**Background**

A small robotics company supplies university laboratories and demonstration kitchens. Its customers want a tabletop dual-arm collaborative robot: two seven-axis arms on one body, working beside people. The first task is baking. One arm carries a tray while the other opens a table oven. The company expects to build 60 a year.

**Goals**

- Each arm carries 2 kg, tool included, with its centre of mass up to 100 mm ahead of the tool's mounting face.
- Reach from shoulder to mounting face is at least 650 mm. Both hands reach the table top 500 mm ahead of the base.
- Behind a guard, the hand moves at 1 m/s or more. Near people it keeps to 250 mm/s and 140 N.
- The supplied tools carry a twelve-cup tray (350 x 265 mm, cups 70 mm wide at 82 x 80 mm pitch, 1.2 kg filled) and pull an oven door by a 10 mm bar with 20 N.
- Arms stay up when power fails, and can be moved by hand after a stop.
- A joint's electronics can be replaced without opening its gear.

**Constraints**

- Footprint on the table: at most 450 x 450 mm. The robot may be bolted down; the customer drills the table to suit.
- Mass: at most 55 kg.
- Supply: one 230 V socket, 1700 W.
- Use: indoors, 10 to 35 °C.
- Tool interface: ISO 9409-1-31.5-4-M5, with 24 V, 0.5 A available near the wrist.
- Air at 6 bar in 4 mm tube, brought to an outlet on each upper arm.
- No electrical cable outside the arms.
- Safety: ISO 10218-1, category 3, PL d.
- Direct cost: at most €30,000 per robot. Tooling: at most €40,000 in all.

**Design reasoning**

**What the stretched arm asks of each joint**

The worst static case is an arm held out level with 2 kg, 100 mm ahead of the flange. I set 300 mm from shoulder to elbow, 260 mm to the wrist and 181.5 mm to the flange, so the reach is 741.5 mm. I estimate 9.1 kg of arm beyond the shoulder, centred 0.36 m out. The shoulder then holds 9.1 x 9.81 x 0.36 + 2 x 9.81 x 0.84 = 49 N m. The same sum gives about 21 N m at the elbow and 7 N m at the wrist.

Three joint sizes cover this, rated 52, 24 and 7.8 N m, with peaks of 107, 54 and 28. One size throughout would be simpler to stock, but large drives at the wrist would load the shoulder, which has only 6 % in hand.

**One cartridge, fourteen times**

Finished servo joints are the quick answer. I reckon on €2,000 each, or €28,000 of a €30,000 budget. I therefore buy frameless motors, strain wave gear sets and crossed roller bearings, and make the housings. A planetary gear would be cheaper, but it brings backlash and leaves less room for a hollow centre.

The ratio is 100:1. At the shoulder, 0.75 N m from the motor gives 75 N m before losses, so the rated 52 needs 70 % efficiency. That is tight but usual for this gear. At 120 degrees a second the motor turns at 2,000 rpm.

A spring-applied brake sits on each rotor. The largest has 0.8 N m, which is 80 N m at the output against the 49 to be held.

The output bearing of axis 1 sees the most tilting, because its rollers lie 100 mm inboard of the shoulder's centre: about 62 N m against 91 allowed while running.

Torque leaves the gear's flexible cup by friction. Eight M5 screws of class 12.9 on a 25 mm circle, at 9 kN each and a friction of 0.15, slip at 8 x 9,000 x 0.15 x 0.0125 = 135 N m, above the peak of 107.

Housings, retainers and flanges are turned from 6061. These round parts need no tooling, and the pilots come out concentric.

**Links that fold past each other**

A fork round each elbow would support it on both sides, but it needs a second bearing and makes the joint wider. I set an L-shaped link beside a T-shaped one instead, and let the crossed rollers take the tilt. The pair repeats at shoulder, elbow and wrist, and both arms use the same pieces, so six castings make all twelve links.

At 120 of each a year, six die-casting tools would break the tooling limit, and milling such hollow shapes from solid wastes time and metal. I choose sand-cast A356. It asks for 4 mm walls, 1.5 degrees of draft and 3 mm of stock on machined faces. Each cartridge's face, bore and ring of threads are cut in one set-up.

The caps, covers and body shells are sintered PA12. I count sixteen shapes; at perhaps €8,000 a mould they would cost three times the tooling budget.

**Getting power past six axes**

An outside cable loop is barred, so everything passes the hollow axes. The tubes have bores of 14, 11 and 9 mm. At rated torque and speed an arm delivers 417 W. At two-thirds efficiency that is 626 W, or 13 A at 48 V. Two cores of 1.5 mm² carry it, and one signal lead of six cores carries the rest. Ring lugs lie two on a terminal, so the arm's current passes no circuit board.

The hose needs only the two largest joints, since the outlet is on the upper arm. From there the user leads air onward outside.

The drive board is the last thing on the cartridge's back, with the encoder under it and the brake under that. Either board or encoder comes off while the brake holds. Pitch drives open under their caps; a roll drive must first come out of its seat.

**A body that two arms cannot tip**

Straight ahead lies 47 degrees from axis 1, because I splay that axis 43 degrees forward. Set square to the body, it would use 90 of the 120 degrees of shoulder pitch just to point ahead.

The shoulders stand 430 mm over the table and 53 mm ahead of the plate. Two loaded arms stretched forward turn the robot over the plate's front edge with about 112 N m, and the 24 kg torso resists with about 38. It has to be bolted down, so four M10 holes lie outside the hood.

The arms hang on a milled block on a stock 80 x 80 x 10 mm aluminium tube. Their 152 N m bends it by 152,000 x 371 / (69,000 x 2.33 million) = 0.00035 rad, which is 0.3 mm at the hands. A welded frame would give nothing more and would need machining after welding.

The electronics stand round the column under a bent sheet hood. I expect about 170 W of heat there. The 64 m³/h fan would carry that off with an 8 K rise in free flow.

**People, stops and gravity**

Each drive board has two processors, with separate supplies and encoder heads. Either can remove the torque, close the brake and open the arm's safety loop. A safety relay drops two contactors and both brake rails. A release button for each arm then lets it be moved by hand.

**Tray and door**

Holding the tray by its rim alone would bend its thin sheet. Three fingers run under it between the cups. The cups leave 11 mm, so an 8 mm finger has 1.5 mm each side. The door gets a plain bent hook. Both tools are laser-cut stainless sheet on small turned hubs.

**Order of assembly**

The gear is built first and meshed in plain sight, then the motor is pushed in, then brake, encoder and board from behind. Each joint is run in on the bench. The column and electrics go onto the plate, then hood, block and first drives. The arms grow outward pair by pair, and each pair of links gets its cap and cover before the next pair goes on.

**Check against the brief**

- Payload: not shown yet. Estimated masses give 49 of 52, 21 of 24 and about 7 of 7.8 N m. To be confirmed by weighing the links; if the shoulder comes out over 52, they must lose metal or it needs a larger drive.
- Reach: met, 741.5 mm against 650. The table point 500 mm ahead lies 620 mm from the shoulder, or 688 mm on the robot's middle line.
- Speed: met by rating. 120 degrees a second at 0.74 m is 1.55 m/s, where 1 is asked. The 250 mm/s and 140 N limits are to be tested.
- Tray: carrying is met by calculation, about 6.2 of 7.8 N m at the wrist. Each tray needs two 3.4 mm holes in its edge, and changing it means undoing two screws. Screwed on, it can't stay behind in a shut oven, so baking isn't met: a catch that the arm opens by its own movement, with no lead to it, must replace the clamp strip, and its hold in a sudden stop be tested. The door pull is to be tested.
- Power failure: the brakes hold. On the stretched arm the elbow gives first: a person can force it with about 40 / 0.44 = 91 N sideways at the hand, and with less downward, where gravity helps. Release by hand is to be tested.
- Electronics: met without opening a gear, but slow on roll joints.
- Footprint: met, 375 x 404 mm over the side panels, within 450 x 450.
- Mass: met on estimates, at about 48 of 55 kg, counted link by link; to be weighed.
- Supply: both arms at full rating take 1,250 W, and their brakes and boards 130 W more, of the 1,500 W available at 48 V. The 1,700 W draw is to be measured.
- Temperature: to be tested at 35 °C, and at 10 °C, where stiff grease costs efficiency that the shoulder can't spare. The oven's heat has to be worked out too: only a 12 mm aluminium hub and the 12 mm tool flange part the hot tray's holder from the last joint, and it may need an insulating plate.
- Tool interface: met; 0.6 A is available at 24 V, for the 0.5 A asked.
- Air: met. One tube comes in for two outlets, so a push-in Y-piece, plugged into the back of the inlet, gives each arm a hose of its own.
- Cabling: met for the robot and its two tools. The tool socket is on the wrist's cap, so a powered tool's own lead would run outside, past the last two axes. I ask the buyer whether that will do, since leads through those axes would need an end stop on the last.
- PL d: the two-channel structure is there. Firmware, pendant and proof are still to come.
- Cost: not costed, and nor is the tooling. All parts and labour, six patterns with core boxes and three moulds for the rubber bands must be priced before release. Own cartridges, stock tube, six shared castings and printed shells serve the cost limit, and the last two also serve the tooling limit.

Two weak spots remain. At the end of each pitch range the links close to a gap of 1 to 2 mm, so the range must be limited where hands can enter. The end-stop pins bear peak torque: the worst, at the elbow, is bent by 54 / 0.0265 = 2,040 N at 3 mm, or 970 MPa, which hardened 100Cr6 takes. The shoulder's presses its cast pocket with 170 MPa, about the yield of A356, so that wall is still to be calculated, and lined with steel if it gives. The pins are no buffer at full speed, so the controller must keep the range. Neither can rest on the controller alone, so both processors on each board also watch the angle. They are to stop a joint before its pin and, near people, while its links leave 25 mm for a finger or 100 mm for a hand. This costs some fold; the angles have to be worked out.

The model that follows has neither the angle limits nor the tray's catch yet. Both must come before release, and so must the buyer's answer on the lead, since a no would change the last joint.

design.py (build123d, millimetres) builds the pieces and their assembly, and ends with product, the parts list, where each made piece names the folder of its shop programs. Its other words: bodies: what moves as one, the first standing still; joins: how the copies of a body hold; joints: a tree, each at 0 in the pose drawn; couples: gears, screws, belts and cables; cables: drawn only; order: each copy with the way it comes from, and how far; show: about six seconds of the product at work; stands: false if it is held, hung or bolted down; mounted: what a wall, door or bench holds; yearly: how many are made in a year; spec: the ratings, loads, sizes and flows of such a product; drives: what moves each axis; tools: tool points with their payload; tolerances: datums, sizes and fits that matter, by piece. Part 1 of 4:

FILE: design.py
"""Tabletop dual-arm collaborative robot: two seven-axis arms on a Y-shaped torso. It faces -x; its left arm lies at -y."""

import math
from bisect import bisect
from dataclasses import dataclass
from functools import cache
from itertools import accumulate

from build123d import *


# ---- Skeleton
SHOULDER_X, SHOULDER_Y, SHOULDER_Z = -188, 298, 430  # where axes 1, 2 and 3 meet
SPLAY = 43  # axis 1 lies level, so far ahead of sideways
UPPER_ARM, FOREARM = 300, 260
POSE = {"left": (68, -70, -67.5, 90.5, -110, -86, 22.5), "right": (141, 13, -103, 113.5, -27, -78, -37.5)}  # from the stretched arm
AXES = ("shoulder roll", "shoulder pitch", "upper arm roll", "elbow", "forearm roll", "wrist pitch", "tool roll")
TRAVEL = (170, 120, 170, 120, 170, 120, 175)  # each way from the stretched arm
OVERRUN = 1.5  # degrees from the end of the travel to the stop

# ---- Threads: clearance hole, counterbore, pitch, core hole
CLEAR = {2.5: 2.9, 3: 3.4, 4: 4.5, 5: 5.5, 6: 6.6, 8: 9, 10: 11}
SINK = {2.5: 5, 3: 6, 4: 7.5, 5: 9, 6: 11}
PITCH = {2: 0.4, 2.5: 0.45, 3: 0.5, 4: 0.7, 5: 0.8, 6: 1, 8: 1.25}
TAP_DRILL = {2.5: 2.05, 3: 2.5, 4: 3.3, 5: 4.2, 6: 5, 8: 6.8}
LEAD_IN = 0.4  # chamfer on pilots and seats
FIT = 0.03  # play of a pilot, off the shaft
JOURNAL, PRESS, BOND = 0.01, 0.02, 0.02  # a journal (m5) is so much over size, a pin's hole under it, and a bonded seat over it
SPIGOT_PLAY, SPIGOT_PRESS, DOWEL_PLAY = 0.01, 0.03, 0.04  # a ground spigot is so much under size or over it, and a dowel's second hole over it

# ---- Joint cartridge. Its z runs to the output
RATIO = 100
HOUSING_FLANGE, RETAINER_FLANGE = 4, 3
SPLINE_SEAT = 8  # the rigid ring lies on the retainer here
PILOT = 2.5  # depth of the recesses that centre the rigid ring and the output bearing
BEARING_SEAT, SEAL_W = 4, 3
FLOOR, FLOOR_LIP, SPRING_H = 8, 1.6, 1.4
RECESS = 10.5  # the cartridge's flange and screw heads lie so deep in the link
OUT_PROUD, OUT_PILOT = 3, 2  # the output ring stands out of the fixed ring, and enters the driven piece
ROW_LAND = 1.2  # under the output bearing's row, which lies low so that the output's screw holes stay clear of its raceway
BOSS_T, SHAFT_FLAT, TUBE_WALL, TUBE_STOP = 4, 0.4, 1, 1  # the cable tube stops on a step of the output ring, so far under its face
CLAMP_T, CLAMP_WALL, CUP_SEAL_W, CUP_SEAL_AT = 2, 2, 5, 4  # the ring under the cup's screws; its seal lies so far over the wave generator
BRAKE_H, BRAKE_SPIGOT, BRAKE_REBATE, STACK_D, STACK_PCD = 12, 1.2, 1.5, 52, 45
BRAKE_ANGLES, CARRIER_ANGLES, BOARD_ANGLES = (90, 205, 330), (30, 130, 230), (60, 180, 300)  # brake, encoder and board each have three screws of their own
MOTOR_TRACK, OUTPUT_TRACK, MOTOR_DISC_T, OUTPUT_DISC_T, DISC_GAP = (34, 39), (23, 29), 3, 1.5, 0.5  # a magnetic track: inside and outside diameter
READ_GAP, CHIP, CHIP_H, READER_T, READER_BORE = 0.4, 4, 0.9, 1, 23
ENCODER_BEARING, ENCODER_COLLAR, CARRIER_BORE, CARRIER_LIP, CARRIER_SINK, HUB_TAIL, CODE_SCREW = (20, 27, 4), 21.6, 40, 0.6, 2.5, 2.7, 3
HEADER_AT, HEADER, HEADER_WINDOW = (0, 17.2), (6.6, 3.4, 4), (8.2, 5)  # the body of the reader's plug stands in a slot of the carrier's floor, which clocks the reader
HEADER_GRID, HEADER_PIN, HEADER_PIN_L, HEADER_SOCKET_H = (1.27, 1.27, 5, 2), 0.4, 3.4, 4.3  # its pins enter the drive board's socket by 3
NOSE_END = DISC_GAP + MOTOR_DISC_T  # this and the next five are depths behind the brake
TRACK_FACE = NOSE_END + DISC_GAP + OUTPUT_DISC_T
READER_SEAT = TRACK_FACE + READ_GAP + CHIP_H + READER_T
BEARING_FRONT = READER_SEAT + 0.1
CARRIER_BACK = BEARING_FRONT + ENCODER_BEARING[2] + CARRIER_LIP
TUBE_END = CARRIER_BACK + HUB_TAIL
SPACER_H, BOARD_T, BOARD_HOLE, BOARD_SCREW_HOLE = 4, 1.6, 12, 2.7
LEAD_R, LEAD_HOLE, LEAD_NOTCH, CARRIER_NOTCH_R = 21.5, 4.6, 8, 25  # the way of the motor's and the brake's leads, at angle 0
LEAD_BUSH = (3, 4.5, 5, 7.5, 0.75)  # bore, outside, length, flange, its thickness
GRIP_D, GRIP_L, GRIP_FLANGE, GRIP_T, GRIP_LIP = 12, 9.5, 18, 1, 0.7  # the grommets that grip the harness at both ends of a cable tube
STOP_H, GROOVE_DEPTH, PITCH_GROOVE, POCKET_AHEAD = 5, 4.5, 8.5, 3  # the stop pin's free end, the groove that it runs in, and the pockets at a wide groove's ends
SEAM_PLAY, SET_SCREW, SET_GROOVE_W, SET_GROOVE_DEPTH = 0.15, 8, 3.2, 0.6  # a seam ring slips on, and its set screw enters a groove
OUT_ANGLES, DOWEL_ANGLE, DOWEL_L, DOWEL_SEAT = [22.5 + 45 * k for k in range(8)], 180, 10, 4
JOIN_ANGLES = (90, 270)  # two screws keep the cartridge shut
FLANGE_T, SOCKET_WALL, SOCKET_DEPTH, RADIAL_AT, BAND_W, BAND_T, BAND_STRETCH = 10, 4, 14, 5.5, 19, 2, 0.022


@dataclass(frozen=True)
class Drive:
    size: int  # of the strain wave gear
    d: int  # stator, rigid ring and output bearing
    stack: int
    winding: float
    gap_d: int
    rotor_bore: int
    rim: float
    shaft: int
    bearing: tuple  # name, outside, width
    tube: int
    spline_w: float
    spline_pcd: int
    spline_n: int
    pitch_d: float
    cup: float
    boss: int
    boss_pcd: int
    boss_n: int
    boss_m: int
    cup_seal: int  # its outside
    ring_w: int
    row: tuple  # of crossed rollers: diameter, half the height of its groove, static load in kN, tilting moment while running in N m
    out_d: int
    out_pcd: int
    out_m: int
    out_thread: float  # its depth in the output ring
    flange_screw: tuple  # length, and grip in a flange
    dowel: int
    stop_pin: tuple  # diameter and length
    long_screw: int
    head_seat: int
    mount_angles: tuple  # one hole is out of step, so the cartridge goes in one way only
    radial_m: int
    radial_n: int
    motor_nm: float
    brake_nm: float
    rated: float
    peak: int
    speed: int

    housing_d = property(lambda s: s.d + 4)
    mount_pcd = property(lambda s: s.d + 10)
    flange_d = property(lambda s: s.d + 16)
    stack_top = property(lambda s: -s.winding - 1.5)
    stack_end = property(lambda s: s.stack_top - s.stack)
    floor_in = property(lambda s: s.stack_end - s.winding - 1.5)
    floor_out = property(lambda s: s.floor_in - FLOOR)
    rear_bearing = property(lambda s: s.floor_out + FLOOR_LIP + SPRING_H)
    brake_end = property(lambda s: s.floor_out - BRAKE_H)
    board_z = property(lambda s: s.brake_end - CARRIER_BACK - SPACER_H)
    board_back = property(lambda s: s.board_z - BOARD_T)
    nose = property(lambda s: s.shaft - 1)  # both ends of the rotor shaft
    spline_top = property(lambda s: SPLINE_SEAT + s.spline_w)
    boss_z = property(lambda s: s.spline_top + s.cup)
    cup_seal_z = property(lambda s: s.spline_top + CUP_SEAL_AT)
    ring_z = property(lambda s: s.boss_z + 1)
    row_z = property(lambda s: s.ring_z + ROW_LAND + s.row[1])
    ring_top = property(lambda s: s.ring_z + s.ring_w)
    out_z = property(lambda s: s.ring_top + OUT_PROUD)
    coil_r = property(lambda s: s.gap_d / 2 + 1.3)
    set_z = property(lambda s: s.ring_z - 2)
    stop_r = property(lambda s: (s.d - s.stop_pin[0]) / 2 - 1.5)
    stop_angle = property(lambda s: 180 / s.spline_n)
    stop_seat = property(lambda s: s.stop_pin[1] - STOP_H)
    roll_groove = property(lambda s: s.stop_pin[0] + 0.5)
    bearing_sizes = property(lambda s: (s.shaft, *s.bearing[1:]))
    socket_r = property(lambda s: s.housing_d / 2 + SOCKET_WALL)
    band_bore_r = property(lambda s: s.socket_r * (1 - BAND_STRETCH))


SIZE_20 = Drive(size=20, d=70, stack=10, winding=5, gap_d=51, rotor_bore=40, rim=2, shaft=20, bearing=("6804", 32, 7), tube=16,
                spline_w=7.5, spline_pcd=62, spline_n=12, pitch_d=50.8, cup=21.3, boss=34, boss_pcd=25, boss_n=8, boss_m=5, cup_seal=35,
                ring_w=13, row=(50, 2.8, 9, 91), out_d=46, out_pcd=37, out_m=5, out_thread=9.5, flange_screw=(12, 4.5), dowel=3, stop_pin=(5, 12), long_screw=45, head_seat=47,
                mount_angles=(15, 67.5, 112.5, 157.5, 202.5, 247.5, 292.5, 337.5), radial_m=4, radial_n=8, motor_nm=0.75, brake_nm=0.8, rated=52, peak=107, speed=120)
SIZE_17 = Drive(size=17, d=60, stack=10, winding=4.5, gap_d=43, rotor_bore=33, rim=1.8, shaft=17, bearing=("6803", 26, 5), tube=13,
                spline_w=6.5, spline_pcd=54, spline_n=8, pitch_d=43.2, cup=21.4, boss=29, boss_pcd=21, boss_n=8, boss_m=4, cup_seal=30,
                ring_w=12, row=(41, 2.4, 6.5, 55), out_d=39, out_pcd=31, out_m=4, out_thread=7.6, flange_screw=(12, 5.5), dowel=3, stop_pin=(4, 12), long_screw=40, head_seat=42,
                mount_angles=(15, 67.5, 112.5, 157.5, 202.5, 247.5, 292.5, 337.5), radial_m=4, radial_n=8, motor_nm=0.5, brake_nm=0.4, rated=24, peak=54, speed=150)
SIZE_14 = Drive(size=14, d=50, stack=8, winding=4, gap_d=35, rotor_bore=26, rim=1.6, shaft=15, bearing=("6802", 24, 5), tube=11,
                spline_w=6, spline_pcd=44, spline_n=6, pitch_d=35.6, cup=18.5, boss=23, boss_pcd=17, boss_n=8, boss_m=3, cup_seal=24,
                ring_w=11, row=(33, 2.4, 5.5, 38), out_d=33, out_pcd=28, out_m=3, out_thread=5, flange_screw=(10, 6), dowel=2, stop_pin=(4, 10), long_screw=40, head_seat=41,
                mount_angles=(10, 60, 120, 180, 240, 300), radial_m=3, radial_n=6, motor_nm=0.25, brake_nm=0.2, rated=7.8, peak=28, speed=180)
SIZES = (SIZE_20, SIZE_17, SIZE_14)
DRIVE_OF = (SIZE_20, SIZE_20, SIZE_17, SIZE_17, SIZE_14, SIZE_14, SIZE_14)

# ---- Links. Their x is the roll axis, outward; y is the pitch axis, toward the cap; the origin is where the two meet
SEAM, SEAM_GAP = -27, 1  # the barrel ends here, and the hub begins a gap further on
PITCH_MOUNT = SEAM + RECESS
WALL, COVER_WALL, STOCK, DRAFT, CORE_BEVEL = 4, 2.5, 3, 1.5, 2.5
MOUNT_RING, HUB_FLOOR, HUB_WALL = 10, 10, 5.5
NECK_RELIEF_W, NECK_RELIEF_IN, NECK_RELIEF_PAST = 16, 2, 4  # where the neck swings over the L's edges: its middle lies so far inside the hub's radius, and ends so far past it
CAP_GRIP, BOSS_D, CAP_SINK = 3, 9.5, 6.2
BAND_BEAD = (9, 1.5)  # width and height of the bead on each seam band
SHOULDER_NECK = 76  # from the shoulder's centre to the band of axis 1


@dataclass(frozen=True)
class Pair:
    """A T-shaped link, which holds a pitch drive, and the L-shaped link that this turns."""
    before: Drive
    pitch: Drive
    after: Drive
    r: int  # barrel and hub
    root: float  # where the neck meets the band
    neck: tuple  # rows: x, y0, y1, half width
    seat: int  # the cap's rim
    tail: int  # the cap's tip
    dome: int
    cap_angle: int  # of the two screws beside the tail's
    arm: tuple  # rows: x, y0, y1, half width, fullness
    scoop: tuple  # the inside of the L: x, y
    fall: int  # it falls away so far at its edges
    sweep: tuple  # the cover's rim, from the hub on: x, y
    cover: tuple  # rows: y, radius, tail
    mount: int  # the roll drive seats here
    collar_r: int
    ring_r: int
    cover_r: float  # the circle of the cover's screws
    recess: float = RECESS  # the collar reaches so far over the roll drive
    skirt: int = 0  # the cover reaches so far down over the hub
    cover_angle: int = 80  # of the two screws beside the rear one
    coupling: tuple = (40, 15)  # on the back of the hub: where the coupling's screw stands, and where the coupling points

    floor = property(lambda s: PITCH_MOUNT - s.pitch.out_z + OUT_PILOT)
    back = property(lambda s: round(s.floor - HUB_FLOOR))
    rim = property(lambda s: s.back + s.skirt)
    hub_r = property(lambda s: s.r - HUB_WALL - (3 if s.skirt else 0))  # the room in the hub, at its floor
    grip = property(lambda s: s.floor - OUT_PILOT - s.back)  # of the screws in the hub
    end = property(lambda s: s.mount + s.recess)
    band_end = property(lambda s: s.mount + s.after.out_z + FLANGE_T + 2)


SHOULDER = Pair(SIZE_20, SIZE_20, SIZE_17, r=46, root=SHOULDER_NECK, neck=((-64, -31, 41, 37), (-48, -25, 40, 34), (-32, -24, 41, 37), (-14, -24, 42, 41)),
                seat=54, tail=46, dome=36, cap_angle=60,
                arm=((-46, -92, 6, 46, 5), (20, -92, 12, 45.5, 5), (52, -86, 26, 44, 4), (86, -68, 38, 42, 3), (116, -48, 41, 41, 2.2), (138, -41, 41, 41, 2), (154, -41, 41, 41, 2)),
                scoop=((55, -18), (65, 3), (88, 50)), fall=24, sweep=((42, -78), (84, -61), (112, -45), (140, -43)),
                cover=((-42, 43, 107), (-56, 43, 103), (-70, 43, 89), (-84, 42, 70), (-97, 33, 46), (-106, 21, 26), (-110, 10, 11)), mount=156, collar_r=44, ring_r=45, cover_r=38.5)
ELBOW = Pair(SIZE_17, SIZE_17, SIZE_14, r=42, root=UPPER_ARM - SHOULDER.band_end, neck=((-66, -31, 36, 32), (-50, -25, 36, 30), (-32, -24, 37, 33), (-14, -24, 38, 37)),
             seat=50, tail=72, dome=27, cap_angle=60,
             arm=((-42, -89, 6, 42, 5), (18, -89, 10, 42, 5), (46, -84, 22, 41, 4), (72, -68, 39, 41, 2.7), (98, -48, 42, 42, 2.2), (116, -42, 42, 42, 2), (133, -42, 42, 42, 2)),
             scoop=((50, -18), (57, 4), (67, 50)), fall=11, sweep=((36, -76), (72, -60), (96, -46), (120, -44)),
             cover=((-43, 39, 93), (-55, 39, 89), (-68, 39, 76), (-81, 38, 60), (-91, 30, 42), (-98, 19, 23), (-101, 9, 10)), mount=135, collar_r=43.5, ring_r=44, cover_r=34.5)
WRIST = Pair(SIZE_14, SIZE_14, SIZE_14, r=39, root=FOREARM - ELBOW.band_end, neck=((-53, -27, 32, 28), (-41, -24, 32, 27), (-28, -24, 33, 30), (-12, -24, 35, 34)),
             seat=46, tail=52, dome=30, cap_angle=45,
             arm=((-39, -78, 4, 39, 5), (14, -78, 14, 39, 5), (36, -68, 27, 38.5, 4), (54, -55, 35, 38, 3), (70, -44, 37, 38, 2.4), (86, -39, 37.5, 37.5, 2.1), (102, -37.5, 37.5, 37.5, 2)),
             scoop=((45, -17), (48, 6), (50, 44)), fall=19, sweep=((34, -56), (52, -48), (70, -40), (90, -39.5)),
             cover=(), mount=122, collar_r=38, ring_r=36, cover_r=29.5, recess=37, skirt=16, cover_angle=55, coupling=(35, 0))
TOOL_DOME = (-64, -97)  # the tool link's cover is straight down to the one y, and domed to the other
TONGUE_W, TONGUE_EDGE, TONGUE_BACK = 34, 6, ((8, -92), (34, -85), (53, -66), (68, -46))  # its tongue, which covers the cable's way: x, y
TOOL_COLLAR, TOOL_COLLAR_BLEND = 86, 14  # the tool link's cylinder begins here
PAIRS = (SHOULDER, ELBOW, WRIST)
WINDOW, WINDOW_END = 26, -35  # the cable's way from the cover into the arm, and the y where it opens into it
COLLAR_W, FITTING_HOLE, FITTING_BARREL, FITTING_PAD, FITTING_GRIP = 17, 8, 10, 2, 6
WRIST_FITTINGS, WRIST_PAD = [(-9, way * 10.5) for way in (-1, 1)], (20, 41)  # tool socket and teach button, side by side on the wrist cap
SET_ANGLE = 270  # where the set screw of the last seam ring is reached through the tool link

# ---- Tool flange, ISO 9409-1-31.5-4-M5
TOOL_D, TOOL_T, TOOL_PCD, TOOL_RECESS, TOOL_RECESS_DEPTH, TOOL_PIN = 40, 12, 31.5, 20, 4, 5
TOOL_ANGLES = (45, 135, 225, 315)
HAND = WRIST.mount + SIZE_14.out_z + TOOL_T
HUB_FOOT, HUB_SPIGOT = 4, 3
TRAY_HUB, HOOK_HUB = (12, 22, 16, 4), (29, 16, 8, 2)  # length, diameter, circle and number of the tool's screws
HOOK_W, HOOK_TOP, HOOK_DROP, HOOK_LIP = 10, 9, 66, 16  # the right hand pulls the oven's door with it
HOLDER_T, HOLDER_TAB, HOLDER_W, HOLDER_TOP, HOLDER_STEP, HOLDER_DROP, HOLDER_LIP, HOLDER_BOLTS = 3, 36, 176, 16, 23, 44, 20, 100
TRAY_L, TRAY_W, TRAY_T, CUP_D, CUP_FOOT, CUP_DEPTH, CUP_PITCH = 350, 265, 0.5, 70, 52, 26, (82, 80)
HOLDER_CORNER, TRAY_EDGE, TRAY_BOLT, STRIP_W = 4, 6, 14.5, 11
FINGER_W, FINGER_L, FINGER_CORNER = 8, 220, 3  # three fingers carry the tray between its rows of cups
FINGERS = [k * CUP_PITCH[0] for k in (-1, 0, 1)]
TRAY_BOLTS = [(way * HOLDER_BOLTS / 2, -TRAY_BOLT) for way in (-1, 1)]

# ---- Torso
SHELL, GAP = 3, 0.4  # wall of the shells and the seams between them
PLATE_X, PLATE_W, PLATE_T, PLATE_CORNER, PLATE_EDGE, PLATE_SINK = (-135, 240), 400, 15, 12, 0.5, 6.5
FOOT_HOLES = [(x, y) for x in (-122, 227) for y in (-180, 180)]
FOOT_DOWELS = [(-122, 0), (227, 0)]
HOOD_W, TRIM_W, PANEL_BULGE = 306, 388, 8
HOOD_LINE = ((-110, 225, 62), (102, 340, 18), (128, 322, 20), (215, 165, 40))  # corners: x, z, radius
SIDE_LINE = ((-70, 202, 30), (100, 298, 12), (118, 292, 12), (198, 160, 30))
HOOD_T, HOOD_FLANGE, HOOD_WINDOW, CLINCH_HOLE = 2, 22, 6, 5.4
HOOD_FEET = [(x, y) for x in (HOOD_LINE[0][0] + 14, HOOD_LINE[-1][0] - 14) for y in (-135, 135)]
TRIM_FEET = ((-84, 171), (202, 170))
PANEL_SCREWS = ((36, 238), (-52, 36), (180, 36))
PANEL_RIBS = [(64, z, 246, 2) for z in (70, 150)] + [(x, 125, 2, 200) for x in (10, 120)]  # middle and size
PANEL_SLOT, SLOT_W, SLOT_DEPTH = ((-26, 213), (87, 277)), 4, 1.5
TRIM_SEAM, TRIM_SEAM_W, TRIM_SEAM_DEPTH = 72, 1, 0.6  # so far down the slope from the column's axis
TRUNK = ((210, -95, -40, 68, 50, 0), (280, -96, -38, 68, 50, 0), (340, -98, -30, 70, 51, 0), (400, -99, -34, 76, 56, 0), (460, -96, -40, 76, 56, 0),
         (494, -90, -40, 74, 55, 0), (505, -89, -40, 74, 55, 5), (510, -89, -40, 74, 55, 14))  # z, front, flank, back, its half width, inset
TRUNK_FACE, TRUNK_CORNER = 247, 10  # its slanted faces lie across axis 1, so far from the shoulder's centre
FOOT, FOOT_FLARE = ((-95, 55), (-52, 106), (68, 50)), ((-9, 8), (2.5, 8), (3.5, 6.5), (7, 1))  # the neck's foot: one side's corners; and height over the hood's slope, width
FOOT_RIM, FOOT_FLOOR, FOOT_SCREWS = 8, 2.5, [(80, way * 45) for way in (-1, 1)]
TRUNK_SPLIT, NECK_TOP = -20, 345
CHEST_SCREWS = (284, 440)
BACK_SCREW_Y, NECK_BACK_SCREW_Z = 30, 322
POD = ((94, 50), (100, 56), (112, 69), (126, 77), (146, 80), (170, 80), (190, 79))  # distance from the shoulder's centre, radius
POD_FLANK, POD_END, POD_ROOT, POD_BACK = 242, 250, 71, 66  # the pod spreads to the neck's flank at this distance and ends at that; the chest carries on its radius, as far as this x
POD_TAIL = ((-22, 73), (-52, 71), (-80, 51), (-95, 8), (-96, -52), (-97, -114), (-100, -176), (-97, -228), (-72, -250),
            (-46, -222), (-36, -166), (-22, -116), (6, -84), (34, -63))  # the flank's outline, from the pod's top down the front and up the back: backward of axis 1, and over it
POD_WALL, POD_SCREWS, POD_BOSS, POD_GRIP, POD_RIBS, POD_RIB = 2.5, (150, 180), 14, 4, (30, 150), (50, 2.5)
POD_MOUTH = 2 * (SIZE_20.socket_r + BAND_T) + 3
COLUMN_X, COLUMN_W, COLUMN_WALL, COLUMN_BOLT_STEP, COLUMN_DOWEL, COLUMN_PORT = 20, 80, 10, 20, 5, (25, 110)  # stock square tube 80 x 80 x 10
BLOCK_H, BLOCK_FACE, BLOCK_HALF, BLOCK_BACK, BLOCK_FLOOR, BLOCK_WALL, BLOCK_WAY, BLOCK_CORNER = 88, 297, 50, 62, 14, 16, 40, 13
BLOCK_Z, BLOCK_WAY_DEPTH = SHOULDER_Z - BLOCK_H / 2, BLOCK_WALL + 5  # the cable's way runs out past the pocket's round corner
SOCKET_MOUNT = SHOULDER_NECK + FLANGE_T + 2 + SIZE_20.out_z  # the drive of axis 1 seats so far from the shoulder's centre
SOCKET_D, SOCKET_FOOT, SOCKET_FOOT_T, SOCKET_PCD, SOCKET_BORES, SOCKET_STEP = 92, 116, 10, 104, (70, 82), -50
SOCKET_ANGLES, SOCKET_DOWELS = (47, 133, 227, 313), (30, 210)

# ---- Electrics in the base. Each unit: length, width, height, and for each copy x
UNITS = {"Power supply 48 V": (203, 41, 140, [(62, -160, 0)]), "Controller": (200, 104, 55, [(26, 116, 0)]), "Power supply 24 V": (99, 30, 82, [(-66, 0, 90)]),
         "Arm breaker": (60, 27, 70, [(10, -92, 0), (10, -64, 0)]), "Fuse terminals": (60, 25, 50, [(10, -120, 0)]), "Safety relay": (100, 45, 110, [(120, -66, 180)]),
         "Contactor": (58, 45, 75, [(156, 0, 90), (110, 0, 90)]), "Braking shunt": (94, 41, 35, [(120, -114, 0), (168, 104, 90)])}
TAB, TAB_T = 12, 2
FAN_AT, FAN, FAN_PITCH, FAN_T = (-10, 100), 80, 71.5, 25
INLET_AT, INLET_CUT, INLET_SCREWS = (-105, 100), (27.5, 47.5), 40
NET_AT, AIR_AT, INTAKE_AT = (75, 70), (110, 70), (95, 115)
SPLITTER, SPLITTER_STEM = (18, 18, 9), 8  # the Y-piece behind the air inlet: length, width, height; and its stem, which enters the inlet
SAFETY_SOCKETS, SAFETY_THREAD = {"Pendant socket": (-110, 45), "Guard socket": (-70, 45)}, 16
EARTH_AT, BOND_AT, LUG_T, WASHER_T = [(186, -20), (186, 20)], (50, 45), 1.6, 0.5  # the earth's lugs: two on the plate, one in the hood
BUTTONS_AT, BUTTON_HOLE = 0.55, 22.3  # how far up the back slope
MODE_AT, MODE_NOTCH = 5, (3.2, 3.6)  # the mode switch's y, and the notch on its hole's rim that keeps it from turning, IEC 60947-5-1
BUTTONS = {"Stop button": ([-95], 47, 20), "Reset button": ([-40], 52, 10), "Mode switch": ([MODE_AT], 45, 20),
           "Brake release button": ([55, 105], 52, 29.5)}  # y of each copy, depth behind the hood, width of its contact blocks

# ---- Cables
POWER_D, SIGNAL_D, HOSE_D, LEAD_D, PHASE_D, BRAKE_LEAD_D = 2.1, 2, 4, 2, 1.3, 1
CORES = (("red", POWER_D), ("black", POWER_D), ("violet", SIGNAL_D))  # the harness: motor rail, return, and the signal lead
CORE_R, CORE_ANGLES, HOSE_R, HOSE_ANGLE = 2.6, (175, 110, 45), 2.2, 290  # where they and the hose pass a grommet
HOSE_BEND, HOSE_LOOP, HOSE_RETURN = 12.5, ((31.8, 250), (31, 205), (30.2, 165)), 120  # the hose's loop under the upper arm's cover (radius, angle), and the side from which it nears the outlet
TERMINAL_W, TERMINAL_H, TERMINAL_HOLE, LEG_PITCH, LEG_L, LEG_HOLE = 7, 3, 3.2, 5.87, 2.5, 1.85  # a board's M3 terminal and its four soldered legs
EYE_D, EYE_T, LUG_TONGUE, LUG_SCREW = 5.5, 0.8, (4.8, 3.4), 5  # a ring lug; even over a single one the screw ends inside the board
TERMINAL_R, TERMINAL_ANGLES, ROLL_FEED = 20.6, (233, 127), 180  # this and the next two lines: on the back of a drive board, in the cartridge's frame
PLUG_R, PLUG_H, PLUG_IN, PLUG_OUT, PLUG_TOOL = 21.6, 7.3, 157.3, 90, 202.7
MOTOR_PLUG, BRAKE_PLUG = (12.4, -1.4), (20, -11.5)
COUPLING, COUPLING_FOOT, COUPLING_EAR, EAR_T = (12, 11, 5.5), 5.5, (7, 12), 2  # each half of the coupling before a roll drive; its screw, from its middle


# ---------------------------------------------------------------- Sketches and sculpted bodies

LOW, HIGH = (Align.CENTER, Align.CENTER, Align.MIN), (Align.CENTER, Align.CENTER, Align.MAX)
ALONG_X = Plane((0, 0, 0), x_dir=(0, 1, 0), z_dir=(1, 0, 0))
ALONG_Y = Plane((0, 0, 0), x_dir=(1, 0, 0), z_dir=(0, 1, 0))
AGAINST_Y = Plane((0, 0, 0), x_dir=(1, 0, 0), z_dir=(0, -1, 0))


def polar(r, angle, z=0):
    return (r * math.cos(math.radians(angle)), r * math.sin(math.radians(angle)), z)


def spread(n, first=0):
    return [first + 360 * k / n for k in range(n)]


def broken(corners):
    """An outline (r, z) in which a corner (r, z, c) is chamfered by c."""
    out = []
    for k, (r, z, *c) in enumerate(corners):
        for other in (corners[k - 1], corners[(k + 1) % len(corners)]) if c else ():
            run = math.dist(other[:2], (r, z))
            out.append((r + (other[0] - r) * c[0] / run, z + (other[1] - z) * c[0] / run))
        out += [] if c else [(r, z)]
    return out


def half_section(corners, at=Plane.XY):
    """The sketch that is revolved about the z of that plane."""
    return at * Face(Wire.make_polygon([(r, 0, z) for r, z in broken(corners)]))


def ring(bore, outside, z0, z1, c=0):
    edge = (c,) if c else ()
    return [(bore / 2, z0, *edge), (outside / 2, z0, *edge), (outside / 2, z1, *edge), (bore / 2, z1, *edge)]


def section(x, y0, y1, half, n, slope):
    """The outline across X at x: y0 to y1 wide, half high each way. n: 2 an ellipse, 5 nearly square. Both halves lean in by slope, the draft."""
    y, wide, edges = (y0 + y1) / 2, (y1 - y0) / 2, []
    for high in (half, -half):
        lean = min(slope * half, 0.6 * wide)
        turns = [k * math.pi / 400 for k in range(401)]
        rise = [abs(math.sin(t)) ** (2 / n) if 0 < k < 400 else 0 for k, t in enumerate(turns)]
        fine = [Vector(x, y + (wide - lean * r) * math.copysign(abs(math.cos(t)) ** (2 / n), math.cos(t)), high * r) for t, r in zip(turns, rise)]
        run = [0, *accumulate((b - a).length for a, b in zip(fine, fine[1:]))]
        spots = [(bisect(run, s := run[-1] * k / 12) - 1, s) for k in range(1, 12)]
        points = [fine[0], *(fine[i] + (fine[i + 1] - fine[i]) * ((s - run[i]) / (run[i + 1] - run[i])) for i, s in spots), fine[-1]]
        ways = [Vector(0, -lean, way * high).normalized() * (run[-1] / 12) for way in (1, -1)]
        edges.append(Edge.make_spline(points, ways, parameters=list(range(13)), scale=False))
    return Wire(edges)


def even(rows, count):
    """Rows at even steps, on curves that pass through the given ones and never overshoot them."""
    steps = [math.hypot(b[0] - a[0], max(abs(v - u) for u, v in zip(a[1:], b[1:]))) for a, b in zip(rows, rows[1:])]
    rates = [[(v - u) / h for u, v in zip(a, b)] for a, b, h in zip(rows, rows[1:], steps)]
    slopes = [rates[0], *([2 * p * q / (p + q) if p * q > 0 else 0 for p, q in zip(a, b)] for a, b in zip(rates, rates[1:])), rates[-1]]
    out = []
    for i in range(count):
        s, k = i * sum(steps) / (count - 1), 0
        while k < len(steps) - 1 and s > steps[k]:
            s, k = s - steps[k], k + 1
        t, h = s / steps[k], steps[k]
        out.append([(1 + 2 * t) * (1 - t) ** 2 * a + t * (1 - t) ** 2 * h * p + t * t * (3 - 2 * t) * b + t * t * (t - 1) * h * q for a, b, p, q in zip(rows[k], rows[k + 1], slopes[k], slopes[k + 1])])
    return out


def limb(rows, count):
    """A smooth solid along X through rows (x, y0, y1, half width, fullness)."""
    return Solid.make_loft([section(*row, math.tan(math.radians(1.5))) for row in even(rows, count)])


def drop(y, r, tail, way=-1, point=2.0):
    """A circle about Y at y, drawn out to a tail along X."""
    turns = [2 * math.pi * k / 24 for k in range(24)]
    points = [Vector(way * (r * math.cos(t) + (tail - r) * max(math.cos(t), 0) ** point), y, r * math.sin(t)) for t in turns]
    return Wire([Edge.make_spline(points[12:] + points[:12], periodic=True, parameters=list(range(25)))])


def drafted(outline, lean):
    """Two cutters along Z that lean apart from the parting plane."""
    t = math.tan(math.radians(DRAFT))
    return [Solid.extrude(outline, Vector(lean[0] * t, lean[1] * t, way) * 70) for way in (1, -1)]


def rounded_off(outline, r, fall):
    """Two cutters along Z with the draft, which bend on along X by fall at the height r."""
    t = math.tan(math.radians(DRAFT))
    heights = [1.2 * r * k / 4 for k in range(5)]
    return [Solid.make_loft([Pos(t * z + fall * (z / r) ** 3, -t * z, way * z) * outline.outer_wire() for z in heights]) for way in (1, -1)]


@dataclass(frozen=True)
class Holes:
    """Holes that start in a plane and run against its z. kind: drill, flat (a counterbore), ream, tap, or sunk (drilled and countersunk)."""
    at: Plane
    spots: list
    d: float
    depth: float
    kind: str = "drill"
    through: bool = True
    head: float = 0

    @property
    def drilled(self):
        """A blind hole is drilled deeper than it is tapped or reamed."""
        return self.depth + (0 if self.through else 3 * PITCH[self.d] if self.kind == "tap" else 0.6 if self.kind == "ream" else 0)

    @property
    def core(self):
        return TAP_DRILL[self.d] if self.kind == "tap" else round(self.d - 0.2, 1) if self.kind == "ream" else self.d

    def section(self):
        r, top = self.d / 2, [(0, 0), (self.d / 2, 0)]
        if self.kind == "sunk":
            top = [(0, 0.5), (self.head / 2 + 0.5, 0.5), (r, r - self.head / 2)]
        step = [(self.core / 2, -self.depth), (self.core / 2, -self.drilled)] if self.drilled > self.depth else []
        return [*top, (r, -self.depth), *step, (0, -self.drilled)]

    def threads(self):
        ends = lambda x, y, z: [round(v, 3) for v in self.at.from_local_coords((x, y, z))]
        return [{"male": False, "d": self.d, "pitch": PITCH[self.d], "from": ends(x, y, 0), "to": ends(x, y, -self.depth)} for x, y in self.spots if self.kind == "tap"]


def cutters(holes):
    """What these holes take away."""
    return [h.at.location * Pos(x, y) * Solid.revolve(half_section(h.section()), 360, Axis.Z) for h in holes for x, y in h.spots]


def circle(pcd, angles):
    return [polar(pcd / 2, a)[:2] for a in angles]


def upward(z):
    return Plane.XY.offset(z)


def downward(z):
    """A face that looks down. Its y is the piece's -y."""
    return Plane((0, 0, z), x_dir=(1, 0, 0), z_dir=(0, 0, -1))


def radial(r, angle, z, at=Plane.XY):
    """The plane that touches a cylinder about the z of at."""
    return Plane(at.location * Plane(polar(r, angle, z), x_dir=(0, 0, 1), z_dir=polar(1, angle)).location)


def groove_arc(s, travel, width):
    """The middle line of the groove in which the stop pin runs: radius, first angle, last angle. It stays clear of the pilot. A wide groove ends short of its pockets."""
    r, play = max(s.stop_r, (s.out_d + width) / 2 + 1.5), (s.roll_groove - s.stop_pin[0]) / 2
    end = travel + OVERRUN - math.degrees((play + POCKET_AHEAD * (width > s.roll_groove)) / s.stop_r)
    return r, s.stop_angle - end, s.stop_angle + end


def stop_groove(s, travel, width, at):
    r, first, last = groove_arc(s, travel, width)
    with BuildSketch(at) as groove:
        with BuildLine(mode=Mode.PRIVATE) as arc:
            CenterArc((0, 0), r, first, last - first)
        SlotArc(arc.wire(), width)
    return groove.sketch


# ---------------------------------------------------------------- The joint cartridge: what the maker makes

def housing_outline(s):
    c, seat = LEAD_IN, s.bearing[1] / 2
    return [(seat - 2, s.floor_out, 0.3), (s.housing_d / 2 - FIT / 2, s.floor_out, c), (s.housing_d / 2 - FIT / 2, 0), (s.flange_d / 2, 0, c), (s.flange_d / 2, HOUSING_FLANGE, c),
            (s.d / 2, HOUSING_FLANGE, c), (s.d / 2, s.stack_end), (s.d / 2 - s.rim + 0.5, s.stack_end), (s.d / 2 - s.rim + 0.5, s.floor_in),
            (seat, s.floor_in, c), (seat, s.floor_out + FLOOR_LIP), (seat - 2, s.floor_out + FLOOR_LIP)]


def housing_holes(s):
    """In the flange, and in the floor."""
    flange, floor = upward(HOUSING_FLANGE), downward(s.floor_out)
    return ([Holes(flange, circle(s.mount_pcd, s.mount_angles), CLEAR[3], HOUSING_FLANGE), Holes(flange, circle(s.mount_pcd, JOIN_ANGLES), 2.5, HOUSING_FLANGE, "tap")],
            [Holes(floor, circle(STACK_PCD, [-a for a in BRAKE_ANGLES + CARRIER_ANGLES]), 2.5, FLOOR, "tap"), Holes(floor, [(LEAD_R, 0)], LEAD_HOLE, FLOOR)])


def make_drive_housing(s):
    with BuildPart() as housing:
        revolve(half_section(housing_outline(s)), Axis.Z)
        for holes in housing_holes(s):
            add(cutters(holes), mode=Mode.SUBTRACT)
    return housing.part


def retainer_outline(s):
    """The front bearing is bonded in, so it takes the wave generator's thrust both ways."""
    c, seat, hub_z = LEAD_IN, s.bearing[1] / 2, BEARING_SEAT - s.bearing[2]
    top, flange = SPLINE_SEAT + PILOT, HOUSING_FLANGE + RETAINER_FLANGE
    return [(seat + BOND / 2, hub_z, c), (seat + 2.5, hub_z), (seat + 2.5, 0), (s.d / 2 - FIT / 2, 0, c), (s.d / 2 - FIT / 2, HOUSING_FLANGE), (s.flange_d / 2, HOUSING_FLANGE, c),
            (s.flange_d / 2, flange, c), (s.housing_d / 2, flange), (s.housing_d / 2, top), (s.d / 2, top, c), (s.d / 2, SPLINE_SEAT), (seat, SPLINE_SEAT, c),
            (seat, SPLINE_SEAT - SEAL_W), (seat - 2, SPLINE_SEAT - SEAL_W), (seat - 2, BEARING_SEAT), (seat + BOND / 2, BEARING_SEAT)]


def retainer_holes(s):
    flange = upward(HOUSING_FLANGE + RETAINER_FLANGE)
    return [Holes(flange, circle(s.mount_pcd, s.mount_angles), CLEAR[3], RETAINER_FLANGE), Holes(flange, circle(s.mount_pcd, JOIN_ANGLES), CLEAR[2.5], RETAINER_FLANGE),
            Holes(upward(SPLINE_SEAT), circle(s.spline_pcd, spread(s.spline_n)), 3, SPLINE_SEAT, "tap")]


def make_bearing_retainer(s):
    with BuildPart() as retainer:
        revolve(half_section(retainer_outline(s)), Axis.Z)
        add(cutters(retainer_holes(s)), mode=Mode.SUBTRACT)
    return retainer.part


def gear_housing_outline(s):
    c, low, high, bore = LEAD_IN, s.spline_top - PILOT, s.ring_z + PILOT, round(s.pitch_d + 2.5) / 2
    return [(s.d / 2, low, c), (s.housing_d / 2, low, c), (s.housing_d / 2, high, c), (s.d / 2, high, c), (s.d / 2, s.ring_z), (bore, s.ring_z, c), (bore, s.spline_top), (s.d / 2, s.spline_top)]


def gear_housing_holes(s):
    return [Holes(upward(s.ring_z), circle(s.spline_pcd, spread(s.spline_n)), CLEAR[3], s.ring_z - s.spline_top)]


def set_grooves(s):
    """Where a seam ring sits on a drive of this size: the groove's diameter and both its flanks."""
    return [(s.housing_d - 2 * SET_GROOVE_DEPTH, s.set_z - SET_GROOVE_W / 2, s.set_z + SET_GROOVE_W / 2)] if s in [p.after for p in PAIRS] else []


def make_gear_housing(s):
    with BuildPart() as housing:
        revolve(half_section(gear_housing_outline(s)), Axis.Z)
        for root, z0, z1 in set_grooves(s):
            revolve(half_section(ring(root, s.flange_d, z0, z1)), Axis.Z, mode=Mode.SUBTRACT)
        add(cutters(gear_housing_holes(s)), mode=Mode.SUBTRACT)
    return housing.part


def circlip_groove(s):
    """Diameter and width, DIN 471."""
    return {20: (19, 1.3), 17: (16.2, 1.1), 15: (14.3, 1.1)}[s.shaft]


def journal_ends(s):
    return s.brake_end - DISC_GAP, s.cup_seal_z - 0.5


def shaft_outline(s):
    """The rear nose carries the motor's code disc against its shoulder; the cup's seal runs on the front one."""
    c, r, nose, drum = 0.3, (s.shaft + JOURNAL) / 2, (s.nose - SPIGOT_PLAY) / 2, s.rotor_bore / 2 - 0.02
    rear, front = s.rear_bearing + s.bearing[2], BEARING_SEAT - s.bearing[2]
    (groove, wide), (low, high), end, top = circlip_groove(s), journal_ends(s), s.brake_end - NOSE_END, s.cup_seal_z + CUP_SEAL_W - 0.5
    return [(s.shaft / 2 - 1.5, end), (nose, end, c), (nose, low), (r, low, 0.2), (r, rear), (r + 1.4, rear), (r + 1.4, s.stack_end - 2), (drum, s.stack_end - 2, c), (drum, s.stack_top + 2),
            (drum + 1.5, s.stack_top + 2), (drum + 1.5, s.stack_top + 3), (r + 1.4, s.stack_top + 3), (r + 1.4, front), (r, front), (r, s.spline_top), (groove / 2, s.spline_top),
            (groove / 2, s.spline_top + wide), (r, s.spline_top + wide), (r, high, 0.2), (nose, high), (nose, top, 0.5), (s.shaft / 2 - 1.5, top)]


def shaft_flats(s):
    """From z to z: one drives the wave generator, the other the brake disc."""
    low, high = journal_ends(s)
    return (SPLINE_SEAT, high), (low, s.floor_out - 1)


def make_rotor_shaft(s):
    with BuildPart() as shaft:
        revolve(half_section(shaft_outline(s)), Axis.Z)
        for z0, z1 in shaft_flats(s):
            with Locations((s.shaft / 2 - SHAFT_FLAT, 0, z0)):
                Box(2, s.shaft, z1 - z0, align=(Align.MIN, Align.CENTER, Align.MIN), mode=Mode.SUBTRACT)
    return shaft.part


def tube_outline(s):
    """Ground all along: its front end is pressed into the output ring, and the rest centres the cup, the clamp ring and the output's code disc."""
    c, low, high, bore = 0.3, s.brake_end - TUBE_END, s.out_z - TUBE_STOP, s.tube / 2 - TUBE_WALL
    slim, tight = (s.tube - SPIGOT_PLAY) / 2, (s.tube + SPIGOT_PRESS) / 2
    return [(bore, low, c), (slim, low, c), (slim, s.boss_z + 1), (tight, s.boss_z + 1), (tight, high, c), (bore, high, c)]


def make_cable_tube(s):
    with BuildPart() as tube:
        revolve(half_section(tube_outline(s)), Axis.Z)
    return tube.part


def clamp_ring_outline(s):
    """The washer under the cup's screws. Its skirt reaches past their heads, and holds the seal that shuts the rotor shaft's bore off from the grease."""
    c, top, seat = LEAD_IN, s.boss_z - BOSS_T, s.cup_seal / 2
    heads, shoulder = (s.boss_pcd + HEADS[s.boss_m][0] + 0.5) / 2, s.cup_seal_z + CUP_SEAL_W
    return [(seat, s.cup_seal_z, c), (seat + CLAMP_WALL, s.cup_seal_z, c), (seat + CLAMP_WALL, top, 1), (s.tube / 2, top, 0.3), (s.tube / 2, top - CLAMP_T), (heads, top - CLAMP_T), (heads, shoulder), (seat, shoulder)]


def clamp_ring_holes(s):
    return [Holes(upward(s.boss_z - BOSS_T), circle(s.boss_pcd, spread(s.boss_n)), CLEAR[s.boss_m], CLAMP_T)]


def make_cup_clamp_ring(s):
    with BuildPart() as clamp:
        revolve(half_section(clamp_ring_outline(s)), Axis.Z)
        add(cutters(clamp_ring_holes(s)), mode=Mode.SUBTRACT)
    return clamp.part


def carrier_outline():
    """From the brake's back. Its bore sits on the brake's rebate and centres the reader; its floor holds the bearing of the output's code disc."""
    c, bore, seat, lip = LEAD_IN, CARRIER_BORE / 2, ENCODER_BEARING[1] / 2, CARRIER_LIP - CARRIER_BACK
    return [(seat - 1, -CARRIER_BACK), (STACK_D / 2, -CARRIER_BACK, c), (STACK_D / 2, BRAKE_REBATE, c), (bore, BRAKE_REBATE, c), (bore, -READER_SEAT),
            (seat + BOND / 2, -READER_SEAT, c), (seat + BOND / 2, lip), (seat - 1, lip)]


def carrier_holes():
    """For its own screws, whose heads are sunk because the board's live terminals stand over them, and for the board's."""
    back, (own, board) = downward(-CARRIER_BACK), (circle(STACK_PCD, [-a for a in angles]) for angles in (CARRIER_ANGLES, BOARD_ANGLES))
    return [Holes(back, own, CLEAR[2.5], CARRIER_BACK + BRAKE_REBATE), Holes(back, own, SINK[2.5], CARRIER_SINK, "flat", False), Holes(back, board, 2.5, 7.5, "tap", False)]


def lead_notch(r, z):
    with BuildSketch(upward(z)) as notch:
        SlotCenterPoint((STACK_D / 2 + 1, 0), (r, 0), LEAD_NOTCH)
    return notch.sketch


def make_reader_carrier():
    with BuildPart() as carrier:
        revolve(half_section(carrier_outline()), Axis.Z)
        add(cutters(carrier_holes()), mode=Mode.SUBTRACT)
        extrude(lead_notch(CARRIER_NOTCH_R, -CARRIER_BACK), CARRIER_BACK + BRAKE_REBATE, mode=Mode.SUBTRACT)
        with BuildSketch(upward(-CARRIER_BACK)):
            with Locations(HEADER_AT):
                SlotOverall(*HEADER_WINDOW)
        extrude(amount=CARRIER_BACK - READER_SEAT, mode=Mode.SUBTRACT)
    return carrier.part


def make_drive_board():
    with BuildPart() as board:
        with BuildSketch():
            Circle(STACK_D / 2)
            Circle(BOARD_HOLE / 2, mode=Mode.SUBTRACT)
            with Locations(*circle(STACK_PCD, BOARD_ANGLES)):
                Circle(BOARD_SCREW_HOLE / 2, mode=Mode.SUBTRACT)
            with Locations(*(Rot(0, 0, a) * Pos(TERMINAL_R, 0) for a in TERMINAL_ANGLES)):
                Circle(TERMINAL_HOLE / 2, mode=Mode.SUBTRACT)
                with GridLocations(LEG_PITCH, LEG_PITCH, 2, 2):
                    Circle(LEG_HOLE / 2, mode=Mode.SUBTRACT)
        extrude(amount=BOARD_T)
        extrude(lead_notch(LEAD_R, 0), BOARD_T, mode=Mode.SUBTRACT)
    return board.part


def flange_outline(s, d, t):
    """A piece on the output ring: its pilot and its outside."""
    c, low = LEAD_IN, s.out_z - OUT_PILOT
    return [(s.out_d / 2, s.out_z), (s.out_d / 2, low, c), (d / 2 - FIT / 2, low, c), (d / 2 - FIT / 2, s.out_z + t, c)]


def output_holes(s, at, t):
    """The eight screws and the dowel of an output face; at lies t above that face. The pilot centres the piece, so the dowel only clocks it."""
    spots = circle(s.out_pcd, OUT_ANGLES)
    return [Holes(at, spots, CLEAR[s.out_m], t), Holes(at, circle(s.out_pcd, [DOWEL_ANGLE]), s.dowel + DOWEL_PLAY, t, "ream")]


GRIP_SEAT = (GRIP_FLANGE / 2 + 0.1, GRIP_T - 0.1)  # radius and depth of the recess in which a grommet's flange is squeezed on the output ring


def output_flange_outline(s):
    (r, deep), bore = GRIP_SEAT, GRIP_D / 2
    return flange_outline(s, s.housing_d, FLANGE_T) + [(bore, s.out_z + FLANGE_T, LEAD_IN), (bore, s.out_z + deep, LEAD_IN), (r, s.out_z + deep), (r, s.out_z)]


def output_flange_holes(s):
    top = upward(s.out_z + FLANGE_T)
    return [*output_holes(s, top, FLANGE_T), Holes(top, circle(s.out_pcd, OUT_ANGLES), SINK[s.out_m], FLANGE_T - s.flange_screw[1], "flat", False)]


def radial_angles(s):
    """One is out of step, so the link goes on one way only."""
    return [10, *spread(s.radial_n)[1:]]


def output_flange_radials(s):
    return [Holes(radial(s.housing_d / 2, a, s.out_z + RADIAL_AT), [(0, 0)], s.radial_m, 2 * s.radial_m + 1.2, "tap", False) for a in radial_angles(s)]


def make_output_flange(s):
    with BuildPart() as flange:
        revolve(half_section(output_flange_outline(s)), Axis.Z)
        extrude(stop_groove(s, TRAVEL[0], s.roll_groove, upward(s.out_z - OUT_PILOT)), GROOVE_DEPTH, dir=(0, 0, 1), mode=Mode.SUBTRACT)
        add(cutters(output_flange_holes(s)), mode=Mode.SUBTRACT)
        add(cutters(output_flange_radials(s)), mode=Mode.SUBTRACT)
    return flange.part


def tool_flange_outline():
    s, top = SIZE_14, SIZE_14.out_z + TOOL_T
    return flange_outline(s, TOOL_D, TOOL_T) + [(TOOL_RECESS / 2, top, LEAD_IN), (TOOL_RECESS / 2, top - TOOL_RECESS_DEPTH), (s.tube / 2, top - TOOL_RECESS_DEPTH), (s.tube / 2, s.out_z)]


def tool_flange_holes():
    s, top = SIZE_14, upward(SIZE_14.out_z + TOOL_T)
    return [*output_holes(s, top, TOOL_T), Holes(top, circle(s.out_pcd, OUT_ANGLES), SINK[s.out_m], TOOL_T - s.flange_screw[1], "flat", False),
            Holes(top, circle(TOOL_PCD, TOOL_ANGLES), 5, 7.4, "tap", False), Holes(top, circle(TOOL_PCD, [0]), TOOL_PIN, 6, "ream", False)]


def make_tool_flange():
    with BuildPart() as flange:
        revolve(half_section(tool_flange_outline()), Axis.Z)
        add(cutters(tool_flange_holes()), mode=Mode.SUBTRACT)
    return flange.part

def seam_ring_outline(p):
    """It slips over the gear housing and hides the mounting screws; the last one reaches round the output bearing."""
    s, r = p.after, p.ring_r
    grip, step = (s.housing_d + SEAM_PLAY) / 2, s.ring_z - 12
    if p is WRIST:
        top, lip = s.ring_top, s.ring_z + PILOT + 0.5
        return [(grip, step, 1), (s.flange_d / 2, step, LEAD_IN), (s.flange_d / 2, p.recess), (r, p.recess), (r, top, 2), (s.d / 2 + 0.5, top), (s.d / 2 + 0.5, lip), (grip, lip)]
    top = s.out_z + FLANGE_T + 2 - BAND_W - 0.5
    return [(r - 4, RECESS), (r, RECESS), (r, top, 3), (grip, top), (grip, step, 1), (r - 4, step)]


def seam_ring_holes(p):
    r = p.after.flange_d / 2 if p is WRIST else p.ring_r
    return [Holes(radial(r, SET_ANGLE * (p is WRIST), p.after.set_z), [(0, 0)], 3, r - p.after.housing_d / 2, "tap")]


def make_seam_ring(p):
    with BuildPart() as seam:
        revolve(half_section(seam_ring_outline(p)), Axis.Z)
        add(cutters(seam_ring_holes(p)), mode=Mode.SUBTRACT)
    return seam.part


def make_seam_band(s):
    """Stretched onto its seat, over the heads of the radial screws, with a round bead along the neck. Its bore is drawn as moulded."""
    r, (wide, high) = s.socket_r + BAND_T, BAND_BEAD
    with BuildPart() as band:
        with BuildSketch(Plane.XZ):
            with BuildLine():
                Polyline((r, BAND_W), (s.band_bore_r, BAND_W), (s.band_bore_r, 0), (r - 0.5, 0), (r, BAND_W - wide))
                ThreePointArc((r, BAND_W - wide), (r + high, BAND_W - wide / 2), (r, BAND_W))
            make_face()
        revolve(axis=Axis.Z)
    return band.part


# ---------------------------------------------------------------- The joint cartridge: what is bought

def make_ring(bore, outside, z0, z1, c=0):
    with BuildPart() as plain:
        revolve(half_section(ring(bore, outside, z0, z1, c)), Axis.Z)
    return plain.part


def make_stator(s):
    return make_ring(s.gap_d, s.d - 0.05, s.stack_end, s.stack_top)


def make_windings(s):
    with BuildPart() as windings:
        for z0, z1 in ((s.stack_end - s.winding, s.stack_end), (s.stack_top, s.stack_top + s.winding)):
            revolve(half_section(ring(2 * s.coil_r, s.d - 2 * s.rim - 1, z0, z1, 1)), Axis.Z)
    return windings.part


def make_magnet_ring(s):
    return make_ring(s.rotor_bore, s.gap_d - 1.2, s.stack_end - 2, s.stack_top + 2)


def raceway(bore, outside, wide, play):
    """The row of balls is drawn as one ridge on the inner ring."""
    r = (bore + (outside - bore) * 0.32) / 2
    return [(r + play, 0), (r + play, wide / 2 - 1), (r + 1 + play / 4, wide / 2), (r + play, wide / 2 + 1), (r + play, wide)]


def make_bearing_inner(bore, outside, wide):
    with BuildPart() as inner:
        revolve(half_section([(bore / 2, 0, 0.3), *raceway(bore, outside, wide, 0), (bore / 2, wide, 0.3)]), Axis.Z)
    return inner.part


def make_bearing_outer(bore, outside, wide):
    with BuildPart() as outer:
        revolve(half_section([(outside / 2, 0, 0.3), *raceway(bore, outside, wide, 0.2), (outside / 2, wide, 0.3)]), Axis.Z)
    return outer.part


def make_wave_spring(s):
    wave = (SPRING_H - 0.3) / 2
    rims = [Edge.make_spline([polar(r, a, wave + wave * math.cos(math.radians(3 * a))) for a in spread(36)], periodic=True) for r in (s.bearing[1] / 2 - 2.2, s.bearing[1] / 2 - 0.2)]
    with BuildPart() as spring:
        extrude(Face.make_surface_from_curves(*rims), 0.3, dir=(0, 0, 1))
    return spring.part


def seal_sizes(s):
    """Shaft, outside and width: of the seal on the wave generator's hub, and of that in the cup."""
    return (s.shaft + 3, s.bearing[1], SEAL_W), (s.nose, s.cup_seal, CUP_SEAL_W)


def make_lip_seal(shaft, outside, wide):
    """Its lip is drawn 0.1 into the shaft, and its back 0.05 into its seat. The grease lies above it."""
    lip, out = shaft / 2 - 0.1, outside / 2 + 0.05
    with BuildPart() as seal:
        revolve(half_section([(lip + 0.7, 0), (out, 0, 0.3), (out, wide), (out - 1, wide), (out - 1, 1), (lip + 1.2, 1), (lip + 0.9, 2.6), (lip + 0.2, 2.5), (lip, 2.2)]), Axis.Z)
    return seal.part


def flatted_bore(s):
    with BuildSketch() as bore:
        Circle(s.shaft / 2 + 0.01)
        with Locations((s.shaft / 2 - SHAFT_FLAT + 0.02, 0)):
            Rectangle(2, s.shaft, align=(Align.MIN, Align.CENTER), mode=Mode.SUBTRACT)
    return bore.sketch


def make_wave_generator(s):
    cam, balls, low = 0.475 * s.pitch_d, 0.41 * s.pitch_d, SPLINE_SEAT + 0.6
    with BuildPart() as plug:
        revolve(half_section([(0, BEARING_SEAT), (s.shaft / 2 + 1.5, BEARING_SEAT, 0.3), (s.shaft / 2 + 1.5, low), (cam, low), (cam, s.spline_top, 0.5), (balls + 1.2, s.spline_top),
                              (balls + 1.2, s.spline_top - 1), (balls - 1.2, s.spline_top - 1), (balls - 1.2, s.spline_top), (0, s.spline_top)]), Axis.Z)
        extrude(upward(low) * flatted_bore(s), s.spline_w, mode=Mode.SUBTRACT)
        with Locations((0, 0, low)):
            Cylinder(s.shaft / 2 + 0.01, low, align=HIGH, mode=Mode.SUBTRACT)
    return plug.part


def make_circlip(s):
    (groove, wide), lug = circlip_groove(s), 3.8
    with BuildPart() as clip:
        with BuildSketch(upward(s.spline_top)):
            with Locations((0.4, 0)):
                Circle(groove / 2 + 1.9)
            with Locations((-groove / 2 - lug / 2 + 0.7, 0)):
                Rectangle(lug + 1.4, 10)
                Rectangle(3 * lug, 3.3, mode=Mode.SUBTRACT)
            Circle(groove / 2, mode=Mode.SUBTRACT)
        extrude(amount=wide - 0.1)
    return clip.part


def make_circular_spline(s):
    with BuildPart() as spline:
        revolve(half_section(ring(1.002 * s.pitch_d, s.d - 0.02, SPLINE_SEAT, s.spline_top, 0.5)), Axis.Z)  # the fine teeth are drawn as smooth faces
        add(cutters([Holes(upward(s.spline_top), circle(s.spline_pcd, spread(s.spline_n)), 3.5, s.spline_w)]), mode=Mode.SUBTRACT)
    return spline.part


def make_flexspline(s):
    r, t, z, b = 0.4965 * s.pitch_d, 0.012 * s.pitch_d, s.boss_z, s.boss / 2
    with BuildPart() as cup:
        revolve(half_section([(s.tube / 2, z, 0.3), (b, z), (b, z - 0.5), (r - t / 2, z - 0.5, 1.5), (r - t / 2, s.spline_top + t), (r, s.spline_top), (r, SPLINE_SEAT + 0.3), (r - 1.5 * t, SPLINE_SEAT + 0.3),
                              (r - 1.5 * t, z - 0.5 - t, 1.3), (b, z - 0.5 - t), (b, z - BOSS_T), (s.tube / 2, z - BOSS_T)]), Axis.Z)
        add(cutters([Holes(upward(z), circle(s.boss_pcd, spread(s.boss_n)), CLEAR[s.boss_m], BOSS_T)]), mode=Mode.SUBTRACT)
    return cup.part


def stop_hole(s):
    return Holes(upward(s.ring_top), circle(2 * s.stop_r, [s.stop_angle]), s.stop_pin[0] - PRESS, s.stop_seat, "flat", False)


def make_output_bearing_outer(s):
    """Its dowel hole takes the stop pin."""
    p, v, c = s.row[0] / 2 + 0.25, s.row[1], s.row_z
    spots = circle(s.spline_pcd, spread(s.spline_n))
    with BuildPart() as outer:
        revolve(half_section([(p, s.ring_z), (s.d / 2 - 0.01, s.ring_z, 0.5), (s.d / 2 - 0.01, s.ring_top, 0.5), (p, s.ring_top), (p, c + v), (p + v, c), (p, c - v)]), Axis.Z)
        add(cutters([Holes(upward(s.ring_top), spots, CLEAR[3], s.ring_w), Holes(upward(s.ring_top), spots, 6.2, s.ring_top - s.head_seat, "flat"), stop_hole(s)]), mode=Mode.SUBTRACT)
    return outer.part


def output_ring_holes(s):
    return [Holes(upward(s.out_z), circle(s.out_pcd, OUT_ANGLES), s.out_m, s.out_thread, "tap", False), Holes(downward(s.boss_z), circle(s.boss_pcd, spread(s.boss_n)), s.boss_m, 7.5, "tap", False),
            Holes(upward(s.out_z), circle(s.out_pcd, [DOWEL_ANGLE]), s.dowel - PRESS, DOWEL_SEAT, "ream", False)]


def make_output_bearing_inner(s):
    p, v, c, pilot = s.row[0] / 2 - 0.01, s.row[1], s.row_z, s.out_d / 2 - 0.01
    shoulder, bore, step_z = [(p, s.ring_top), (pilot, s.ring_top)] if p > pilot else [], s.tube / 2, s.out_z - TUBE_STOP
    with BuildPart() as inner:  # the row of crossed rollers is drawn as one ridge
        revolve(half_section([(bore, s.boss_z, 0.5), (p, s.boss_z, 0.5), (p, c - v), (p + v + 0.15, c), (p, c + v), *shoulder, (pilot, s.out_z, 0.5),
                              (bore - TUBE_WALL, s.out_z, 0.3), (bore - TUBE_WALL, step_z), (bore, step_z)]), Axis.Z)
        add(cutters(output_ring_holes(s)), mode=Mode.SUBTRACT)
    return inner.part


def make_bush(bore, outside, length, flange, t):
    with BuildPart() as bush:
        revolve(half_section([(bore / 2, t, 0.3 * t), (flange / 2, t), (flange / 2, 0), (outside / 2, 0), (outside / 2, t - length, 0.4 * t), (bore / 2, t - length)]), Axis.Z)
    return bush.part


def grip_holes():
    """One for each core, and one for the hose."""
    return [(polar(CORE_R, a)[:2], d) for a, (_, d) in zip(CORE_ANGLES, CORES)] + [(polar(HOSE_R, HOSE_ANGLE)[:2], HOSE_D)]


def make_grip(outline):
    """A rubber grommet that squeezes each core in a hole of its own. The slits through which they are laid in are closed, and the holes drawn as stretched."""
    with BuildPart() as grommet:
        revolve(half_section(outline), Axis.Z)
        with BuildSketch():
            for spot, d in grip_holes():
                with Locations(spot):
                    Circle(d / 2)
        extrude(amount=GRIP_L, both=True, mode=Mode.SUBTRACT)
    return grommet.part


def make_output_grommet():
    """It stands on the output ring, and lines the whole bore of the driven piece."""
    r, (flange, t) = GRIP_D / 2 + 0.05, (GRIP_FLANGE / 2, GRIP_T)
    return make_grip([(0, 0), (flange, 0), (flange, t), (r, t), (r, GRIP_L, LEAD_IN), (0, GRIP_L)])


def make_board_grommet():
    """It snaps into the board's hole from the back, which lies at z = 0."""
    r, lip = BOARD_HOLE / 2 + 0.05, BOARD_HOLE / 2 + GRIP_LIP
    return make_grip([(0, -GRIP_T), (lip, -GRIP_T, 0.3), (lip, 0), (r, 0), (r, BOARD_T), (lip, BOARD_T), (r, BOARD_T + GRIP_LIP), (0, BOARD_T + GRIP_LIP)])


def brake_heads(s):
    """Its screws' heads lie here, sunk under the reader carrier."""
    return s.brake_end + BRAKE_REBATE + 2.7
